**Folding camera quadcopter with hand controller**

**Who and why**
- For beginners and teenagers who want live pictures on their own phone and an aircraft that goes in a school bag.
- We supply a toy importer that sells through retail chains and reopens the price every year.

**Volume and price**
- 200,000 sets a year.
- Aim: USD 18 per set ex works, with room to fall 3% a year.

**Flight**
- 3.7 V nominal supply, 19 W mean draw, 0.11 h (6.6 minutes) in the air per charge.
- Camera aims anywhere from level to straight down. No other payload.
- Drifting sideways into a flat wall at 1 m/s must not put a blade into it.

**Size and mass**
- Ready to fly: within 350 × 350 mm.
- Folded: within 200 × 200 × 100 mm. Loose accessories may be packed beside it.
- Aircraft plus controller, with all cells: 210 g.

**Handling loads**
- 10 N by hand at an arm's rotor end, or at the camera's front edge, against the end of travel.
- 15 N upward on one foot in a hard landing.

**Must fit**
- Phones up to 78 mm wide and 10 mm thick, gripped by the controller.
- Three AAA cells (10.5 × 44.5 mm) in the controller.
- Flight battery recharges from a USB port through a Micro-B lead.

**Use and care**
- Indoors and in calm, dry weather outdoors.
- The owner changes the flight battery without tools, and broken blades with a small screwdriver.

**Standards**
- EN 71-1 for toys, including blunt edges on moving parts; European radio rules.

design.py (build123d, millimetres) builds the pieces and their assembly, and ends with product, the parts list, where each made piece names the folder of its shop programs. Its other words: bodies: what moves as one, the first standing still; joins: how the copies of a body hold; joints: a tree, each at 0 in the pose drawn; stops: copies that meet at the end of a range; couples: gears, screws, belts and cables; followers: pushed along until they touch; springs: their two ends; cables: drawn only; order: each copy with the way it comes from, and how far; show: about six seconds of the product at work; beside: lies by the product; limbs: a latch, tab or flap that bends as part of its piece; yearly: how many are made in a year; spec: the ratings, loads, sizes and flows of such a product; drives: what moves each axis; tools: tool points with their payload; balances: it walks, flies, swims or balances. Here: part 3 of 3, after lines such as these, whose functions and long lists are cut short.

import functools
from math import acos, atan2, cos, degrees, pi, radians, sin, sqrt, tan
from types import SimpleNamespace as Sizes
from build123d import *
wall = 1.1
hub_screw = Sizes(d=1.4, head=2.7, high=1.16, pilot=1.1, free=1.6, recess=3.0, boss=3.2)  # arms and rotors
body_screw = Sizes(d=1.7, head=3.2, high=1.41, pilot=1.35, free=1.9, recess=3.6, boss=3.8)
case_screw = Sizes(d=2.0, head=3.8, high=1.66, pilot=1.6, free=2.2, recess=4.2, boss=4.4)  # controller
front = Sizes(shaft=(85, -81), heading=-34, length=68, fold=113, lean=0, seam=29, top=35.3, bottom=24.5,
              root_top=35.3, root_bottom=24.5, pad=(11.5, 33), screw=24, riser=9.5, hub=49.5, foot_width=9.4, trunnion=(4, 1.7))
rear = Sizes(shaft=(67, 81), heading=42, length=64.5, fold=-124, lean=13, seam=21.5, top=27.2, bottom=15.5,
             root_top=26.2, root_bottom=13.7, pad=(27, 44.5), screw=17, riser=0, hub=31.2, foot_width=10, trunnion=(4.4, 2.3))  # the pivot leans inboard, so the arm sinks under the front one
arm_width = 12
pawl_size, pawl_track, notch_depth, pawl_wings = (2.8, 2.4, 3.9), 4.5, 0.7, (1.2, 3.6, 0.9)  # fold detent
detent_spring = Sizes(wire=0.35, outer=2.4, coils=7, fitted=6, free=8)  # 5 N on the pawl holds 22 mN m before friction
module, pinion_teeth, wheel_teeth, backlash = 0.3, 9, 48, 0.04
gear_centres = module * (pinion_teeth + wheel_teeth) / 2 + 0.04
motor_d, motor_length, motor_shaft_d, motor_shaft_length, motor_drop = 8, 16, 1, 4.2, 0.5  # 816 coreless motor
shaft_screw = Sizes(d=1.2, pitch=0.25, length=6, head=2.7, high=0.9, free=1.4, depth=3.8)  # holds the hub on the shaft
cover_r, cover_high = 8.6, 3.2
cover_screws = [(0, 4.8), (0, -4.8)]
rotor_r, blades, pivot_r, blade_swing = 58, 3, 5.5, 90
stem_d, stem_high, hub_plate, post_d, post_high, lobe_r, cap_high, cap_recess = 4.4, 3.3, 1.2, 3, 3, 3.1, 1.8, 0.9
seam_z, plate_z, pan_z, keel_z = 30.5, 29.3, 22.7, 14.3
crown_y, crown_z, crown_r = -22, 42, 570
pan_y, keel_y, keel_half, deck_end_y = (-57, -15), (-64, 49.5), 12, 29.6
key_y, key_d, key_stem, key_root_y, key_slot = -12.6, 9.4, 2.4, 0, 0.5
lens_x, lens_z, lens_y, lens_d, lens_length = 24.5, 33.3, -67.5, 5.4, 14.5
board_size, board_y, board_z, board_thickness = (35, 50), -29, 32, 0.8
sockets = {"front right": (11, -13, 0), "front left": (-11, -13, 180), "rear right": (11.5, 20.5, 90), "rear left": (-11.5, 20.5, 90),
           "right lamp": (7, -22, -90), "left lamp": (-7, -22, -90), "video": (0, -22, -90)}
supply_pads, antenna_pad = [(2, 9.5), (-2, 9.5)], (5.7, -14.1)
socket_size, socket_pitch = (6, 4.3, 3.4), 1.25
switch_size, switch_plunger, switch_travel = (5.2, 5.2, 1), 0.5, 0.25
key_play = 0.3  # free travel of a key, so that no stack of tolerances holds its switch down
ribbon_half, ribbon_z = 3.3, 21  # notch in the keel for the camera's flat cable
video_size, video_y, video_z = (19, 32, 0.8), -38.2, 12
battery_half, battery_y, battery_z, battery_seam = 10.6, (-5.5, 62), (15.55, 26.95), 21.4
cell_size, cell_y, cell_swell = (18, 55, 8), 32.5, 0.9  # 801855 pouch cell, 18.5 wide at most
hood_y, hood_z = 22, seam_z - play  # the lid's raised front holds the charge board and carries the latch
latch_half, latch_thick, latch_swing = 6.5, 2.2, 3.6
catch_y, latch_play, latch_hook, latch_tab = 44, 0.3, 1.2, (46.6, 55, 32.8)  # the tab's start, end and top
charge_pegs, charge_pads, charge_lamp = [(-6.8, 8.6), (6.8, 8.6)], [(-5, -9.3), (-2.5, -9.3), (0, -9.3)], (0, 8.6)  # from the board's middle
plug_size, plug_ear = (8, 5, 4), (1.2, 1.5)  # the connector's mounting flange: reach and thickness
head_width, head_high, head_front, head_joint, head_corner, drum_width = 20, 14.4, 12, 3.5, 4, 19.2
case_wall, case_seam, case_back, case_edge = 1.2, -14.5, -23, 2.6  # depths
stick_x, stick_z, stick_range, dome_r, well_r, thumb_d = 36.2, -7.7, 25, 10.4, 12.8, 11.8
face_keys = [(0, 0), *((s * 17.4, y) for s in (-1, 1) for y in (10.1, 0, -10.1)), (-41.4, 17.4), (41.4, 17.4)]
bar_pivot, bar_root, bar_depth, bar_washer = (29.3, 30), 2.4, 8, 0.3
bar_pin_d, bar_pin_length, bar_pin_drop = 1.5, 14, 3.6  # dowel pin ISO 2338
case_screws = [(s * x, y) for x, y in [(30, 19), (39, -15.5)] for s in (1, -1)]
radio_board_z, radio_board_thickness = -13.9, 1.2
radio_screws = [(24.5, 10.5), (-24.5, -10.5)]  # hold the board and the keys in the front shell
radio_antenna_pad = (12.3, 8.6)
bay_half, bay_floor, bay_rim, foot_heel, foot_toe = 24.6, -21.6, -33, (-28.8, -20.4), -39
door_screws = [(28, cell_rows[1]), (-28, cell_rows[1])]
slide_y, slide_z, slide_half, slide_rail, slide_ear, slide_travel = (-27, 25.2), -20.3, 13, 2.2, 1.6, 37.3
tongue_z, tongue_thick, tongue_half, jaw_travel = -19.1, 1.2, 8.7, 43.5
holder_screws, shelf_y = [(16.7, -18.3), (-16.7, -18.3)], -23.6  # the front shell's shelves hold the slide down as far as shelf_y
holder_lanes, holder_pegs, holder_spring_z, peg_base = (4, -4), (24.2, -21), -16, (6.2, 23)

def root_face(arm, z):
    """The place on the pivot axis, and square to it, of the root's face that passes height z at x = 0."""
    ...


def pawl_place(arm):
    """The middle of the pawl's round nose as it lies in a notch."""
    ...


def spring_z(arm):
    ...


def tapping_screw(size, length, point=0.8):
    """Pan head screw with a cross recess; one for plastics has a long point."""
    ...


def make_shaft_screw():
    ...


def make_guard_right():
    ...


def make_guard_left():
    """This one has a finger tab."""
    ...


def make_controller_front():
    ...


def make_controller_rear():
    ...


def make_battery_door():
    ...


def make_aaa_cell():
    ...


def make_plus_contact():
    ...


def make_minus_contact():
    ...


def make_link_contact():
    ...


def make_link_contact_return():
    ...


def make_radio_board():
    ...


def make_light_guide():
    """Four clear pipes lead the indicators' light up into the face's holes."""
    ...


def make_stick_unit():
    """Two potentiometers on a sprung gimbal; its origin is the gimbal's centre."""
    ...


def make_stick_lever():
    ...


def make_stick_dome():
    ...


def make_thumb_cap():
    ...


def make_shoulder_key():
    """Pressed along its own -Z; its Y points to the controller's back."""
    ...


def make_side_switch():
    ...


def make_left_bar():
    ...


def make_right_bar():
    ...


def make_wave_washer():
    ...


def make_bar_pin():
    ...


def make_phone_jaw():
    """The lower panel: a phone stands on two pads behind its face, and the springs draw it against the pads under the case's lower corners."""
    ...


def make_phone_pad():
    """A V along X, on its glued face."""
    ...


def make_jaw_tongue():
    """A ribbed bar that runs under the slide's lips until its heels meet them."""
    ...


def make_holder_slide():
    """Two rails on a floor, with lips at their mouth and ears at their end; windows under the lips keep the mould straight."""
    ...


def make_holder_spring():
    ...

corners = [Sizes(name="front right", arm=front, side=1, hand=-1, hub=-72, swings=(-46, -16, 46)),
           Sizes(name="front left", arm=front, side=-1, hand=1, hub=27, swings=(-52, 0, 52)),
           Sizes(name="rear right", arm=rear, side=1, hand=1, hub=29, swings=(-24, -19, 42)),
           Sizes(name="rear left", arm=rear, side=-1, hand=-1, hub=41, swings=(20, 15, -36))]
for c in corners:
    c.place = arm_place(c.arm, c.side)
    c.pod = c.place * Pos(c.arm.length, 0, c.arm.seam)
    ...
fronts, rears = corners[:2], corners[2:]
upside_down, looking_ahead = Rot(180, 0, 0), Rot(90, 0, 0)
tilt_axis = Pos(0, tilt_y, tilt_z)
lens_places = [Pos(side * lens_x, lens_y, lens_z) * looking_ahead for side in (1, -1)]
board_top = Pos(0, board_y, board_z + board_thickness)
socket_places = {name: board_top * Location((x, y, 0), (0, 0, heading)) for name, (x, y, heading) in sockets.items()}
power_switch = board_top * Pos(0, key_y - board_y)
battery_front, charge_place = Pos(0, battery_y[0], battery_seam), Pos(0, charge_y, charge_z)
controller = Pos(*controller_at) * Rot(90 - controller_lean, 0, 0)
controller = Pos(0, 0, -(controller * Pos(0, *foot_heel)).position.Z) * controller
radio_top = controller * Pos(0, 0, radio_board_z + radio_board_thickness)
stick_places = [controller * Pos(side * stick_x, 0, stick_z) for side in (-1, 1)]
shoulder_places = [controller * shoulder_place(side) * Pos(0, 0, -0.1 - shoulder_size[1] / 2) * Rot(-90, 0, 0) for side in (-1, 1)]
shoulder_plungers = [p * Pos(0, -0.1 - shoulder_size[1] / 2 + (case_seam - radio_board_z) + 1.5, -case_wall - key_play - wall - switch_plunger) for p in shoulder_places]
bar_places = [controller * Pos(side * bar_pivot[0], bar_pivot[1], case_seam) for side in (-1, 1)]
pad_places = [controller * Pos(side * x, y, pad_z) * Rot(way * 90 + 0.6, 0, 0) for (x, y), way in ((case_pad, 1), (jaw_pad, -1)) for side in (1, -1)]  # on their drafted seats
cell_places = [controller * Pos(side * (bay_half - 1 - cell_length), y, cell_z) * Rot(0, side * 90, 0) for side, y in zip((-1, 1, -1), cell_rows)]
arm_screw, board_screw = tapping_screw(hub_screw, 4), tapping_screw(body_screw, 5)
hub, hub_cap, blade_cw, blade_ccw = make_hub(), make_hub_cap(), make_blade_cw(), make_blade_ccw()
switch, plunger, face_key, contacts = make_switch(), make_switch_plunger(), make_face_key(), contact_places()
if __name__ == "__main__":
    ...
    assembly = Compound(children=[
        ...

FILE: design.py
        *[c.cover * Pos(*at, cover_high - 1.7) * tapping_screw(hub_screw, 14) for c in fronts for at in cover_screws],  # Long cover screw
        *[c.cover * Pos(*at, cover_high - 1.7) * tapping_screw(hub_screw, 4.5) for c in rears for at in cover_screws],  # Short cover screw
        Pos(*front.shaft) * make_guard_right(),  # Right guard-1
        Pos(-front.shaft[0], front.shaft[1]) * make_guard_left(),  # Left guard-1
        *[c.rotor * hub for c in corners],  # Hub
        *[c.cap * hub_cap for c in corners],  # Hub cap
        *[place * blade_cw for c in corners if c.hand < 0 for place in c.blades],  # Clockwise blade
        *[place * blade_ccw for c in corners if c.hand > 0 for place in c.blades],  # Anticlockwise blade
        *[c.cap * pivot * Pos(0, 0, cap_high - cap_recess) * arm_screw for c in corners for pivot in c.pivots],  # Blade screw
        *[c.cap * Pos(0, 0, cap_high) * make_shaft_screw() for c in corners],  # Hub screw
        controller * make_controller_front(),  # Controller front-1
        controller * make_controller_rear(),  # Controller rear-1
        *[controller * Pos(x, y, radio_board_z - 1.4) * upside_down * tapping_screw(case_screw, 8) for x, y in case_screws],  # Case screw
        *[controller * Pos(x, y, case_seam - 1.4) * upside_down * tapping_screw(body_screw, 6) for x, y in holder_screws],  # Holder screw
        controller * Pos(0, 0, radio_board_z) * make_radio_board(),  # Radio board-1
        *[controller * Pos(x, y, radio_board_z) * upside_down * board_screw for x, y in radio_screws],  # Radio screw
        controller * make_light_guide(),  # Light guide-1
        *[place * make_stick_unit() for place in stick_places],  # Stick unit
        *[place * make_stick_lever() for place in stick_places],  # Stick lever
        *[place * make_stick_dome() for place in stick_places],  # Stick dome
        *[place * Pos(0, 0, 14) * make_thumb_cap() for place in stick_places],  # Thumb cap
        *[controller * Pos(*at) * face_key for at in face_keys],  # Face key
        *[radio_top * Pos(*at) * switch for at in face_keys],  # Key switch
        *[radio_top * Pos(*at, switch_size[2]) * plunger for at in face_keys],  # Key switch plunger
        *[place * make_shoulder_key() for place in shoulder_places],  # Shoulder key
        *[place * Pos(0, 0, -3) * make_side_switch() for place in shoulder_plungers],  # Side switch
        *[place * plunger for place in shoulder_plungers],  # Side switch plunger
        bar_places[0] * make_left_bar(),  # Left bar-1
        bar_places[1] * make_right_bar(),  # Right bar-1
        *[place * Pos(0, 0, bar_depth) * make_wave_washer() for place in bar_places],  # Wave washer
        *[place * Pos(0, 0, -bar_pin_drop) * make_bar_pin() for place in bar_places],  # Bar pin
        controller * make_jaw_tongue(),  # Jaw tongue-1
        controller * make_phone_jaw(),  # Phone jaw-1
        controller * make_holder_slide(),  # Holder slide-1
        *[controller * Pos(x, holder_pegs[0] - 0.8, holder_spring_z) * Rot(90, 0, 0) * make_holder_spring() for x in holder_lanes],  # Holder spring
        *[place * make_phone_pad() for place in pad_places],  # Phone pad
        controller * contacts.plus * make_plus_contact(),  # Plus contact-1

        controller * contacts.minus * make_minus_contact(),  # Minus contact-1
        controller * contacts.links[0] * make_link_contact(),  # Link contact-1
        controller * contacts.links[1] * make_link_contact_return(),  # Return contact-1
        *[place * make_aaa_cell() for place in cell_places],  # AAA cell
        controller * make_battery_door(),  # Battery door-1
        *[controller * Pos(x, y, bay_rim - wall) * upside_down * tapping_screw(case_screw, 6) for x, y in door_screws],  # Door screw
    ])


# ---- The product
def at(place, x=0.0, y=0.0, z=0.0):
    return [round(v, 3) for v in (place * Pos(x, y, z)).position]


def way(place, x=0.0, y=0.0, z=1.0):
    return [round(v, 5) for v in ((place * Pos(x, y, z)).position - place.position).normalized()]


def copies(name, count, first=1):
    return [f"{name}-{k}" for k in range(first, first + count)]


def made(name, material, finish, **more):
    return {name: {"folder": name.lower().replace(" ", "_"), "material": material, "finish": finish, **more}}


def put(names, source=None, travel=20):
    return {"put": [names] if isinstance(names, str) else names, **({"from": source, "travel": travel} if source else {})}


def group(name, *steps):
    return {"group": name, "steps": list(steps)}


grey, charcoal, black = "#56575a plastic", "#3c3d40 plastic", "#222325 plastic"
# One mesh turns the rotor against its motor, so an anticlockwise rotor has a clockwise motor.
motor_names = {hand: f"coreless brushed motor 816, 8 x 16 mm, 3.7 V 10 W, 65000 rpm, shaft 1.0, {sense}, with keyed plug"
               for hand, sense in (("Clockwise", "clockwise (red and blue leads)"), ("Anticlockwise", "anticlockwise (white and black leads)"))}
switch_name, side_switch_name = "tactile switch 5.2 x 5.2 x 1.5, 12 V 50 mA", "side-push tactile switch 4.6 x 3, 12 V 50 mA"
stick_name = "two-axis thumb stick unit 13 mm, 2 x 10k, spring centred"
plug_name = "two-pole blade battery connector, 4 mm pitch, 12 A"
screws = {"Body screw": "1.7x6", "Belly screw": "1.7x5", "Tail screw": "1.7x5", "Board screw": "1.7x5", "Cradle screw": "1.7x5", "Arm screw": "1.4x4", "Pod screw": "1.4x6", "Long cover screw": "1.4x14",
          "Short cover screw": "1.4x4.5", "Blade screw": "1.4x4", "Case screw": "2x8", "Door screw": "2x6", "Holder screw": "1.7x6", "Radio screw": "1.7x5"}
pieces = {}
for name in ("Lower shell", "Top cover", "Belly cover", "Front arm lower", "Front arm upper", "Rear arm lower", "Rear arm upper", "Battery tray", "Battery lid"):
    pieces |= made(name, "ABS", grey)
for name in ("Camera cradle", "Camera front", "Camera rear", "Guard seat", "Gear cover", "Controller front", "Controller rear", "Battery door", "Left bar", "Right bar",
             "Shoulder key", "Phone jaw", "Jaw tongue", "Holder slide", "Thumb cap"):
    pieces |= made(name, "ABS", charcoal)
for name in ("Hub cap", "Stick dome", "Face key"):
    pieces |= made(name, "ABS", black)
for name in ("Clockwise blade", "Anticlockwise blade"):
    pieces |= made(name, "PP", charcoal)
for name in ("Spur gear", "Thrust sleeve", "Front pawl", "Rear pawl"):
    pieces |= made(name, "acetal (POM)", "white plastic")
for name in ("Right guard", "Left guard"):
    pieces |= made(name, "PP", black)
for name in ("Front shaft", "Rear shaft"):
    pieces |= made(name, "stainless steel 304", "stainless steel")
for name in ("Detent spring", "Holder spring"):
    pieces |= made(name, "spring steel", "spring steel")
pieces |= made("Hub", "PA6", black) | made("Pinion", "PA6", "white plastic") | made("Foot tip", "rubber", "black rubber") | made("Phone pad", "rubber", "black rubber")
pieces |= made("Flight board", "FR4", "green plastic") | made("Radio board", "FR4", "green plastic") | made("Charge board", "FR4", "green plastic") | made("Light guide", "PC", "clear")
pieces |= made("Barometer collar", "foam", "black foam") | made("Barometer foam", "foam", "black foam")
pieces |= made("Lamp lens", "PC", "#2a2b2e plastic")  # smoked, and lets the light through
pieces |= {name: {"bought": f"TAPPING {size}", "finish": "blackened steel"} for name, size in screws.items()}
pieces |= {name: {"bought": "sintered bronze bush 2 x 4 x 2, oil filled", "material": "sintered bronze", "finish": "bronze", "grams": 0.13} for name in ("Lower bush", "Upper bush")}
pieces |= {name: {"bought": f"AAA battery spring contact, {kind}, nickel plated", "material": "spring steel", "finish": "nickel", "grams": grams, **({} if name == "Plus contact" else {"flexible": True})}
           for name, kind, grams in [("Plus contact", "plus, board mounted", 0.5), ("Minus contact", "minus, board mounted", 0.6), ("Link contact", "double, left", 0.7), ("Return contact", "double, right", 0.7)]}
for case, moving, bought in [("Power switch", "Power switch plunger", switch_name), ("Key switch", "Key switch plunger", switch_name), ("Side switch", "Side switch plunger", side_switch_name)]:
    pieces |= {case: {"bought": bought, "finish": "nickel", "grams": 0.08}, moving: {"bought": bought, "finish": "brass", "grams": 0.02}}
for hand, bought in motor_names.items():
    pieces |= {f"{hand} motor": {"bought": bought, "material": "steel DC01", "finish": "nickel", "grams": 3},
               f"{hand} armature": {"bought": bought, "material": "stainless steel 420", "finish": "stainless steel", "grams": 0.8}}
pieces |= {
    "Hub screw": {"bought": "pan head machine screw M1.2 x 6, large head, cross recess, with locking patch", "material": "stainless steel 304", "finish": "nickel", "grams": 0.08,
                  "threads": [{"male": True, "d": shaft_screw.d, "pitch": shaft_screw.pitch, "from": [0, 0, 0], "to": [0, 0, -shaft_screw.length]}]},
    "Friction ring": {"bought": "ORING 4x1"},
    "Wave washer": {"bought": "wave spring washer 1.6 x 3.6, 0.7 free, 0.3 fitted", "material": "spring steel", "finish": "blackened steel", "grams": 0.01},
    "Bar pin": {"bought": "ISO2338 1.5x14"},
    "Lamp": {"bought": "LED 3", "finish": "clear"},
    "AAA cell": {"bought": "CELL AAA", "grams": 11.5},
    "Lead socket": {"bought": "keyed two-pole wire-to-board socket with plug, 1.25 mm pitch, 3.6 A", "material": "PA6", "finish": "white plastic", "grams": 0.1},
    "Video socket": {"bought": "keyed four-pole wire-to-board socket with plug, 1.25 mm pitch, 3.6 A", "material": "PA6", "finish": "white plastic", "grams": 0.15},
    "Video board": {"bought": "Wi-Fi video transmitter module 720p with serial control port, 3.7 V 1.2 W", "material": "FR4", "finish": "blue plastic", "grams": 2.2},
    "Camera module": {"bought": "camera module 720p with lens and flat cable, 2.8 V 0.15 W", "material": "PC", "finish": "black plastic", "grams": 0.5},
    "Cell": {"bought": "lithium polymer cell 801855, 3.7 V 650 mAh 25C, with protection board and thermistor", "finish": "aluminium", "grams": 16.5},
    "Battery plug": {"bought": plug_name + ", plug", "material": "PA6", "finish": "red plastic", "grams": 0.5},
    "Battery socket": {"bought": plug_name + ", socket", "material": "PA6", "finish": "red plastic", "grams": 0.4},
    "Stick unit": {"bought": stick_name, "finish": "nickel", "grams": 2.5},
    "Stick lever": {"bought": stick_name, "material": "acetal (POM)", "finish": "black plastic", "grams": 0.3},
}

UP, DOWN = [0, 0, 1], [0, 0, -1]
socket_copies = [*copies("Lead socket", len(sockets) - 1), "Video socket-1"]
bodies = {"airframe": ["Lower shell-1"], "camera": ["Camera front-1", "Camera rear-1", "Camera module-1", *copies("Friction ring", 2)], "battery": ["Battery tray-1", "Battery lid-1", "Cell-1", "Battery socket-1", "Charge board-1"]}
joins = [["Camera front-1", "Camera rear-1", "glue"], ["Camera module-1", "Camera front-1", "glue"], ["Battery lid-1", "Battery tray-1", "weld"], ["Cell-1", "Battery tray-1", "glue"],
         ["Battery plug-1", "Lower shell-1", "glue"], ["Video board-1", "Belly cover-1", "glue"], ["Power switch-1", "Flight board-1", "solder"],
         ["Barometer collar-1", "Flight board-1", "glue"], ["Barometer foam-1", "Barometer collar-1", "glue"],
         ["Charge board-1", "Battery lid-1", "glue"], *([name, "Flight board-1", "solder"] for name in socket_copies), *([f"Lamp-{k}", f"Lamp lens-{k}", "glue"] for k in (1, 2))]
joints, stops, couples, followers, springs, drives, cables, order, rotor_steps, guard_steps = ([] for _ in range(10))

# Electrics
# Aircraft rail: the cell with its protection board, 3.7 V, 5 A in hover and 11 A at most -> battery connector -> 1.6 mm leads -> flight board.
#   Four motors, 1.45 to 1.7 A in hover and 2.7 A at most: one low-side transistor and one 10 milliohm shunt each, two leads through each arm. No brakes or encoders.
#   The microcontroller reads each shunt, and cuts all four motors when one draws over 4 A for 0.1 s: a blocked rotor.
#   Video board, 0.35 A: a high-side transistor and four leads, supply, ground and a serial line each way, for the camera keys and the phone's commands.
#   The camera module hangs on the video board's flat cable. The pair of nose lamps, 15 mA each, has one transistor.
# Charging rail: USB Micro-B in the battery's side, 5 V -> charge board, 0.3 A to 4.2 V, with a lamp -> three leads to the cell and its thermistor.
#   The keel covers the socket, so the battery is charged only outside the aircraft, from any USB lead.
# Logic rail: regulator on the flight board, 3.0 V, 50 mA: microcontroller, radio, inertial sensor, barometer.
#   The power key wakes and stops the microcontroller; pull-down resistors then hold every transistor off, which cuts the drives.
# Controller rail: three AAA cells, 4.5 V, 60 mA -> end contacts soldered into the radio board: resettable fuse, diode against reversed cells, regulator, 3.0 V.
signal_lead, motor_lead, supply_lead = 0.6, 0.7, 1.6


def lead(d, colour, *points):
    """A cable through (body, place, point, direction)."""
    cables.append({"d": d, "finish": f"{colour} rubber", "through": [[body, at(place, *point), way(place, *heading)] for body, place, point, heading in points]})


def into_socket(name, offset):
    return "airframe", socket_places[name], (socket_size[0] / 2, offset, socket_size[2] / 2), (-1, 0, 0)


for n, c in enumerate(corners, 1):
    arm, is_front, k = c.arm, c.arm is front, (n - 1) % 2 + 1
    kind = "Front" if is_front else "Rear"
    lower, upper, shaft, cover = f"{kind} arm lower-{k}", f"{kind} arm upper-{k}", f"{kind} shaft-{k}", f"Gear cover-{n}"
    arm_body, rotor, motor, detent, fold = (f"{c.name} {part}" for part in ("arm", "rotor", "motor", "detent", "fold"))
    cover_fixings = copies("Long cover screw" if is_front else "Short cover screw", 2, 2 * k - 1)
    pod_fixings, blade_fixings = copies("Pod screw", 2, 2 * n - 1), copies("Blade screw", blades, blades * (n - 1) + 1)
    blade_names = copies("Clockwise blade" if c.hand < 0 else "Anticlockwise blade", blades, 1 if is_front else blades + 1)
    sense, pawl_name = "Clockwise" if c.hand > 0 else "Anticlockwise", f"{kind} pawl-{k}"
    can_name, armature_name = (f"{sense} {part}-{1 if is_front else 2}" for part in ("motor", "armature"))
    guard_name, riser, sleeve = ("Right guard-1" if c.side > 0 else "Left guard-1"), f"Guard seat-{k}", f"Thrust sleeve-{k}"
    bodies[arm_body] = [lower, upper, f"Arm screw-{n}", *pod_fixings, f"Foot tip-{n}", f"Detent spring-{n}", can_name, f"Lower bush-{n}", f"Upper bush-{n}", cover, *cover_fixings, *[riser, guard_name] * is_front]
    bodies[rotor] = [shaft, f"Spur gear-{n}", f"Hub-{n}", f"Hub cap-{n}", f"Hub screw-{n}", *blade_fixings, *[sleeve] * is_front]
    bodies[motor], bodies[detent] = [armature_name, f"Pinion-{n}"], [pawl_name]
    joins += [[can_name, lower, "press"], [f"Lower bush-{n}", lower, "press"], [f"Upper bush-{n}", cover, "press"], [f"Foot tip-{n}", lower, "snap"],
              [f"Pinion-{n}", armature_name, "press"], [f"Spur gear-{n}", shaft, "press"], *[[sleeve, shaft, "press"], [guard_name, riser, "snap"]] * is_front]
    pivot, end = c.place * root_face(arm, arm.seam), c.side * arm.fold
    c.straight = {f"{c.name} blade {b + 1}": -swing for b, swing in enumerate(c.swings)}
    # For folding, one blade points along the arm and the other two are swung up beside it; the rear ones are turned aside to pass the front feet.
    heading = 90 + c.side * (arm.heading - 90 + (0 if is_front else 20))
    c.stowed = {rotor: (heading - c.hub + 180) % 360 - 180, **{name: turn + stow for (name, turn), stow in zip(c.straight.items(), (0, -blade_swing, blade_swing))}}
    joints += [{"name": fold, "type": "hinge", "on": "airframe", "moves": arm_body, "at": at(pivot), "axis": way(pivot), "range": sorted((0, end)), "holds_by": [pawl_name, "Lower shell-1"],
                **({} if is_front else {"after": c.stowed, "lifted": True})},
               {"name": rotor, "type": "hinge", "on": arm_body, "moves": rotor, "at": at(c.pod), "axis": UP},
               {"name": motor, "type": "hinge", "on": arm_body, "moves": motor, "at": at(c.motor), "axis": UP},
               {"name": detent, "type": "slide", "on": arm_body, "moves": detent, "at": at(c.place, *pawl_place(arm)), "axis": UP, "range": [0, notch_depth + 0.1]}]
    for (name, turn), copy, place in zip(c.straight.items(), blade_names, c.blades):
        bodies[name] = [copy]
        joints.append({"name": name, "type": "hinge", "on": rotor, "moves": name, "at": at(place), "axis": UP, "range": [turn - blade_swing, turn + blade_swing],
                       "after": {other: straight for other, straight in c.straight.items() if other != name}})
    stops += [{"joint": fold, "at": 0, "between": [lower, "Lower shell-1"]}, {"joint": fold, "at": end, "between": [lower if is_front else upper, "Lower shell-1"]}]
    couples.append({"follows": motor, "drive": rotor, "ratio": -wheel_teeth / pinion_teeth, "between": [f"Pinion-{n}", f"Spur gear-{n}"]})
    followers.append({"joint": detent, "between": [pawl_name, "Lower shell-1"], "toward": -1})
    springs.append({"copy": f"Detent spring-{n}", "from": [arm_body, at(c.place, pawl_place(arm).X, 0, spring_z(arm) + detent_spring.fitted)], "to": [detent, at(c.place, pawl_place(arm).X, 0, spring_z(arm))]})
    # 0.92 and 1.23 mN m at the motor, through 9:48 at 90%: 39 g of lift at 6100 rpm, and 52 g at 7050 rpm from a half-charged cell (60 g from a full one),
    # with 0.35 ohm in the winding, 0.1 in leads, shunt and transistor, and 0.06 in the cell and its connector
    drives.append({"joint": rotor, "by": [can_name, armature_name], "rated": 0.0044, "peak": 0.0059, "speed": 42300, "brake": False})
    order += [group(motor, put([can_name, armature_name]), put(f"Pinion-{n}", UP)),
              group(f"{c.name} shaft", put(shaft), put(f"Spur gear-{n}", DOWN), *[put(sleeve, UP, 30)] * is_front),
              group(f"{c.name} cover", put(cover), put(f"Upper bush-{n}", DOWN)),
              group(arm_body, put(lower), put(f"Lower bush-{n}", UP), put(f"@{motor}", UP, 30), put(f"@{c.name} shaft", UP), put(pawl_name, UP), put(f"Detent spring-{n}", UP),
                    put(upper, UP, 35), put(pod_fixings, UP), put(f"Arm screw-{n}", UP if is_front else DOWN), *[put(riser, UP, 25)] * is_front, put(f"@{c.name} cover", UP), put(cover_fixings, UP),
                    put(f"Foot tip-{n}", DOWN)),
              group(rotor, put(f"Hub-{n}"), *(put(name, UP) for name in blade_names), put(f"Hub cap-{n}", UP), put(blade_fixings, UP))]
    rotor_steps += [put(f"@{rotor}", UP), put(f"Hub screw-{n}", UP)]
    if is_front:
        guard_steps.append(put(guard_name, way(c.place, 1, 0, 0), 25))
    groove, motor_end, run = arm.length - gear_centres - motor_d / 2 - 0.5, arm.seam - motor_drop - motor_length, arm.seam + 1.7
    for pole, colour in ((1, "red" if c.hand > 0 else "white"), (-1, "blue" if c.hand > 0 else "black")):
        path = [((groove + 2.4, 0.45 * pole, motor_end - 0.45), (-1, 0, -0.2)), ((groove, 0.45 * pole, motor_end + 2), UP), ((groove, 0.45 * pole, arm.seam - 1.5), UP),
                ((groove - 4, 0.6 * pole, run), (-1, 0, 0)), ((arm.screw + 4, 3.6 * pole, run), (-1, 0, 0)), ((pawl_place(arm).X + 6, 3.6 * pole, run), (-1, 0, 0))]
        if is_front:
            path += [((2, 2.6 * pole, run), (-1, -0.3 * pole, 0)), ((-3, 0.5 * pole, arm.seam + 2.2), (-1, 0, 0)), ((-arm_width / 2, 0.5 * pole, arm.seam + 2.3), (-1, 0, 0))]
            inside = [("airframe", Location(), (c.side * 19.8, -39.5 + 0.5 * pole, 37.5), (-c.side, -0.5, 0.3))]
        else:
            # The leads leave near the pivot's axis, through the groove of the cover's spigot, and only twist as the arm folds
            x = root_face(arm, arm.root_top).position.X
            path += [((pawl_place(arm).X - 1, 2.6 * pole, arm.seam + 0.8), (-1, -0.3 * pole, -0.1)), ((1, 0.7 * pole, arm.seam + 0.6), (-1, -0.3 * pole, 0.4)), ((x + 0.3, 0.45 * pole, arm.root_top - 2), (-0.2, 0, 1))]
            inside = [("airframe", c.place, (x - 1.2, 0.45 * pole, seam_z - 1.5), (-0.3, 0, 1)), ("airframe", c.place, (x - 5.2, 0.45 * pole, seam_z + 1.3), (-1, 0, 0.1)),
                      ("airframe", Location(), (c.side * 11.5 - 0.5 * pole, 25, seam_z + 2.5), (0, -1, 0))]
        lead(motor_lead, colour, *((arm_body, c.place, point, heading) for point, heading in path), *inside, into_socket(c.name, pole * socket_pitch / 2))

for side, name, place in zip((1, -1), ("right lamp", "left lamp"), lens_places):
    for pole, colour in ((side, "red"), (-side, "black")):
        lead(signal_lead, colour, ("airframe", place, (-side * pole * 1.25, 0, -4.2), (-side, 0.2 * (1 - pole), -0.2)),
             ("airframe", Location(), (side * 16, -61.5 + 0.6 * pole, lens_z + 1.2), (-side, 0.2, 0)), into_socket(name, side * pole * socket_pitch / 2))
for pole, colour, pad in zip((1, -1), ("red", "black"), supply_pads):
    lead(supply_lead, colour, ("battery", Pos(0, cell_y, battery_seam), (pad[0], -cell_size[1] / 2 - 2.5, 0), (0, -1, 0)), ("battery", battery_front, (pad[0], 4.5, 0), (0, -1, 0)))
    lead(supply_lead, colour, ("airframe", battery_front, (pad[0], -plug_size[1], 0), (0, -1, 0)), ("airframe", board_top, (*pad, -board_thickness - 2), UP), ("airframe", board_top, (*pad, -board_thickness), UP))
for pad, colour in zip(charge_pads, ("yellow", "black", "red")):
    lead(signal_lead, colour, ("battery", Pos(0, cell_y, battery_seam), (pad[0], -cell_size[1] / 2 - 2.5, 1.2), (0, -1, 0)), ("battery", charge_place, (*pad, 0), UP))
for pole, colour in zip((1.5, 0.5, -0.5, -1.5), ("red", "black", "yellow", "white")):
    x = pole * socket_pitch
    lead(signal_lead, colour, ("airframe", Pos(0, video_y, video_z), (x, -7.2, 3.2), UP), ("airframe", Location(), (x, -58, plate_z), (0, -0.3, 1)), into_socket("video", x))
# The flat cable's loop behind the camera and its bow in the keel pay out as the head tilts
lead(0.3, "orange", ("camera", tilt_axis * looking_ahead, (0, 1, head_front - 5.8), (0, 0.3, -1)), ("camera", tilt_axis * looking_ahead, (0, 3.9, -6), (0, 0, -1)),
     ("airframe", Location(), (0, keel_y[0] - 3.2, plate_z - 1), (0, 1, 0)), ("airframe", Location(), (0, keel_y[0] - 1.2, ribbon_z + 1), DOWN),
     ("airframe", Location(), (0, keel_y[0] + 1.5, ribbon_z - 2.5), (0, 1, 0)), ("airframe", Location(), (0, keel_y[0] + 10, ribbon_z), (0, 1, 0)),
     ("airframe", Pos(0, video_y, video_z), (0, -12, 2), DOWN))
lead(0.8, "grey", ("airframe", board_top, (*antenna_pad, 0), UP), *(("airframe", board_top, (antenna_pad[0], antenna_pad[1] - run, 4.3), (0, -1, 0)) for run in (4, 26)))

joints += [{"name": "camera tilt", "type": "hinge", "on": "airframe", "moves": "camera", "at": at(tilt_axis), "axis": [1, 0, 0], "range": [0, 90], "holds_by": ["Friction ring-1", "Camera cradle-1"]},
           {"name": "battery slide", "type": "slide", "on": "airframe", "moves": "battery", "at": at(battery_front), "axis": [0, 1, 0], "range": [0, keel_y[1] - battery_y[0] + 2], "comes_out": True,
            "after": {"battery latch": latch_swing}, "holds_by": ["battery latch", "Top cover-1"]}]
stops += [{"joint": "camera tilt", "at": 0, "between": ["Camera rear-1", "Camera cradle-1"]}, {"joint": "camera tilt", "at": 90, "between": ["Camera rear-1", "Lower shell-1"]},
          {"joint": "battery slide", "at": 0, "between": ["Battery tray-1", "Lower shell-1"]}]
limbs = [{"name": "battery latch", "of": "Battery lid-1", "box": [[-latch_half - 0.3, hood_y + 0.4, hood_z - latch_thick - 0.3], [latch_half + 0.3, latch_tab[1] + 0.3, latch_tab[2] + 1]],
          "at": [0, hood_y + 0.4, hood_z - latch_thick / 2], "axis": [-1, 0, 0], "range": [0, latch_swing]},
         {"name": "power key", "of": "Top cover-1", "box": [[-key_d / 2 - 0.2, key_y - key_d / 2 - 0.2, board_z], [key_d / 2 + 0.2, key_root_y, crown_z + 1]],
          "at": [0, key_root_y, crown_z - 1], "axis": [1, 0, 0], "range": [0, degrees((key_play + switch_travel) / (key_root_y - key_y))]}]
bodies["power switch"] = ["Power switch plunger-1"]
joints.append({"name": "power switch", "type": "slide", "on": "airframe", "moves": "power switch", "at": at(power_switch), "axis": DOWN, "range": [0, switch_travel],
               "holds_by": ["Power switch plunger-1", "Power switch-1"]})
followers.append({"joint": "power switch", "between": ["Power switch plunger-1", "power key"], "toward": -1})
order += [group("flight board", put("Flight board-1"), put(socket_copies, UP), put(["Power switch-1", "Power switch plunger-1"], UP), put("Barometer collar-1", UP), put("Barometer foam-1", UP)),
          *(group(f"lamp {k}", put(f"Lamp lens-{k}"), put(f"Lamp-{k}", [0, 1, 0])) for k in (1, 2)),
          group("camera head", put("Camera front-1"), put("Camera module-1", [0, 1, 0]), put("Camera rear-1", [0, 1, 0]), put("Friction ring-1", [1, 0, 0]), put("Friction ring-2", [-1, 0, 0])),
          group("camera", put("Camera cradle-1"), put("@camera head", UP, 25)),
          group("belly", put("Belly cover-1"), put("Video board-1", UP)),
          group("battery lid", put("Battery lid-1"), put("Charge board-1", DOWN)),
          group("battery", put("Battery tray-1"), put("Cell-1", UP), put("Battery socket-1", UP), put("@battery lid", UP)),
          # Camera and belly go on, and all leads are plugged in, while the body is still open
          put("Lower shell-1"), put("@camera", DOWN, 25), put(copies("Cradle screw", 2), DOWN, 25), put("@belly", DOWN), put(copies("Belly screw", 2), DOWN),
          put("Battery plug-1", UP), put("@lamp 1", UP), put("@lamp 2", UP), *(put(f"@{c.name} arm", UP, 40) for c in corners),
          put("@flight board", UP), put(copies("Board screw", 4), UP), put("Top cover-1", UP, 25), put([*copies("Body screw", 6), *copies("Tail screw", 2)], DOWN, 30),
          put("@battery", [0, 1, 0], 65), *rotor_steps, *guard_steps]

OUT, BACK, DOWNWARD = way(controller), way(controller, z=-1), way(controller, 0, -1, 0)
keys, end_contacts, link_contacts = range(1, len(face_keys) + 1), ["Plus contact-1", "Minus contact-1"], ["Link contact-1", "Return contact-1"]
for k, (name, place, shoulder, bar) in enumerate(zip(("left", "right"), stick_places, shoulder_places, bar_places), 1):
    bodies[f"{name} stick"], bodies[f"{name} bar"] = [f"Stick lever-{k}", f"Stick dome-{k}", f"Thumb cap-{k}"], [f"{name.title()} bar-1"]
    bodies[f"{name} shoulder key"] = [f"Shoulder key-{k}", f"Side switch plunger-{k}"]
    joins += [[f"Stick unit-{k}", "Radio board-1", "solder"], [f"Side switch-{k}", "Radio board-1", "solder"], [f"Stick dome-{k}", f"Stick lever-{k}", "press"], [f"Thumb cap-{k}", f"Stick dome-{k}", "glue"]]
    joints += [{"name": f"{name} stick", "type": "ball", "on": "airframe", "moves": f"{name} stick", "at": at(place), "axis": OUT,
                "range": [-stick_range, stick_range], "holds_by": [f"Stick lever-{k}", f"Stick unit-{k}"]},
               {"name": f"{name} bar", "type": "hinge", "on": "airframe", "moves": f"{name} bar", "at": at(bar), "axis": OUT if k == 1 else BACK, "range": [0, 90],
                "holds_by": [f"Wave washer-{k}", f"{name.title()} bar-1"], **({"after": {"left bar": 90}} if k == 2 else {})},
               {"name": f"{name} shoulder key", "type": "slide", "on": "airframe", "moves": f"{name} shoulder key", "at": at(shoulder), "axis": way(shoulder, z=-1), "range": [0, switch_travel],
                "holds_by": [f"Side switch plunger-{k}", f"Side switch-{k}"]}]
    stops += [{"joint": f"{name} bar", "at": angle, "between": [f"{name.title()} bar-1", "Controller front-1"]} for angle in (0, 90)]
for k, place in zip(keys, face_keys):
    bodies[f"key {k}"] = [f"Face key-{k}", f"Key switch plunger-{k}"]
    joins.append([f"Key switch-{k}", "Radio board-1", "solder"])
    joints.append({"name": f"key {k}", "type": "slide", "on": "airframe", "moves": f"key {k}", "at": at(controller, *place), "axis": BACK, "range": [0, switch_travel],
                   "holds_by": [f"Key switch plunger-{k}", f"Key switch-{k}"]})
bodies["holder slide"], bodies["phone jaw"] = ["Holder slide-1"], ["Phone jaw-1", "Jaw tongue-1", *copies("Phone pad", 2, 3)]
joins += [["Phone jaw-1", "Jaw tongue-1", "glue"], *([f"Phone pad-{k}", "Controller front-1" if k < 3 else "Phone jaw-1", "glue"] for k in range(1, 5))]
joins += [[name, "Controller rear-1", "glue"] for name in link_contacts] + [[name, "Radio board-1", "solder"] for name in end_contacts]
joints += [{"name": "phone jaw", "type": "slide", "on": "holder slide", "moves": "phone jaw", "at": at(controller, z=bay_floor + 3), "axis": DOWNWARD, "range": [0, jaw_travel], "lifted": True},
           {"name": "holder slide", "type": "slide", "on": "airframe", "moves": "holder slide", "at": at(controller, z=bay_floor + 3), "axis": DOWNWARD, "range": [0, slide_travel], "lifted": True}]
stops += [{"joint": "phone jaw", "at": jaw_travel, "between": ["Jaw tongue-1", "Holder slide-1"]}, {"joint": "phone jaw", "at": 0, "between": ["Jaw tongue-1", "Controller rear-1"]},
          *({"joint": "holder slide", "at": end, "between": ["Holder slide-1", "Controller rear-1"]} for end in (0, slide_travel))]
springs += [{"copy": f"Holder spring-{k}", "from": ["airframe", at(controller, x, holder_pegs[0] - 0.8, holder_spring_z)], "to": ["phone jaw", at(controller, x, holder_pegs[1] + 0.8, holder_spring_z)]}
            for k, x in enumerate(holder_lanes, 1)]
lead(0.8, "grey", ("airframe", radio_top, (*radio_antenna_pad, 0), UP), *(("airframe", radio_top, (radio_antenna_pad[0] - run, radio_antenna_pad[1], 9), (-1, 0, 0)) for run in (5, 23)))
order += [group("radio board", put("Radio board-1"), *(put([f"Key switch-{k}", f"Key switch plunger-{k}"], OUT) for k in keys), *(put([f"Side switch-{k}", f"Side switch plunger-{k}"], BACK) for k in (1, 2)),
                *(put([f"Stick unit-{k}", f"Stick lever-{k}"], OUT) for k in (1, 2)), put(end_contacts, BACK), put(copies("Stick dome", 2), OUT), put(copies("Thumb cap", 2), OUT)),
          # The screwed-down board shuts the keys and the light guide in, so this half can be turned over onto the other
          group("controller front", put("Controller front-1"), put(copies("Phone pad", 2), DOWNWARD), put(copies("Face key", len(face_keys)), BACK), put("Light guide-1", BACK),
                put("@radio board", BACK, 30), put(copies("Radio screw", 2), BACK)),
          group("holder", put("Holder slide-1"), put("Jaw tongue-1", way(controller, 0, 1, 0), 55)),
          group("jaw", put("Phone jaw-1"), put(copies("Phone pad", 2, 3), way(controller, 0, 1, 0))),
          group("controller", put("Controller rear-1"), put(link_contacts, BACK), put(copies("Shoulder key", 2), OUT), put("@holder", OUT), put(copies("Holder spring", 2), OUT),
                put(copies("Bar pin", 2), OUT), put("Right bar-1", OUT), put("Left bar-1", OUT), put(copies("Wave washer", 2), OUT), put("@controller front", OUT, 35),
                put([*copies("Case screw", 4), *copies("Holder screw", 2)], BACK, 35), put("@jaw", OUT, 25), put(copies("AAA cell", 3), BACK), put("Battery door-1", BACK),
                put(copies("Door screw", 2), BACK)),
          put("@controller", UP, 80)]
controller_copies = ["Controller front-1", "Controller rear-1"]


def spin(turns):
    return {f"{c.name} rotor": c.hand * 360 * turns for c in corners}


product = {
    "name": "Folding camera quadcopter with controller",
    "yearly": 200000,
    "pieces": pieces, "bodies": bodies, "joins": joins, "joints": joints, "stops": stops, "couples": couples, "followers": followers, "springs": springs, "limbs": limbs,
    "drives": drives, "cables": cables, "order": order,
    "tools": [{"on": "Camera module-1", "at": at(tilt_axis, y=-head_front), "payload_kg": 0}],
    "balances": True,  # its weight lies 7 ahead of the middle of the rotors, so the front pair lifts 38 g each and the rear pair 32 g
    "beside": controller_copies,
    "show": [{"move": {"left bar": 90, **{name: turn for c in corners for name, turn in c.straight.items()}}, "seconds": 0.6},
             {"move": {**spin(3), "right bar": 90, "left stick.tilt": 20, "camera tilt": 90}, "light": True, "seconds": 1.5, "steady": True},
             {"move": {**spin(6), "left stick.tilt": 0, "right stick.lean": 20, "camera tilt": 0}, "seconds": 1.5, "steady": True},
             {"move": {"right stick.lean": 0, **{name: turn + c.hand * 360 * 6 * name.endswith("rotor") for c in corners for name, turn in c.stowed.items()}}, "seconds": 0.6},
             {"move": {f"{c.name} fold": c.side * rear.fold for c in rears}, "seconds": 1},
             {"move": {f"{c.name} fold": c.side * 70 for c in fronts}, "seconds": 1}],
    "spec": {"grams": 210, "volts": 3.7, "watts": 19, "run_hours": 0.11,
             "loads": [{"joint": "front right fold", "newtons": 10}, {"joint": "rear right fold", "newtons": 10}, {"joint": "camera tilt", "newtons": 10},  # a hand against the stops
                       {"on": "Foot tip-1", "newtons": 15, "way": UP}, {"on": "Foot tip-3", "newtons": 15, "way": UP}]},  # a hard landing on one foot
}
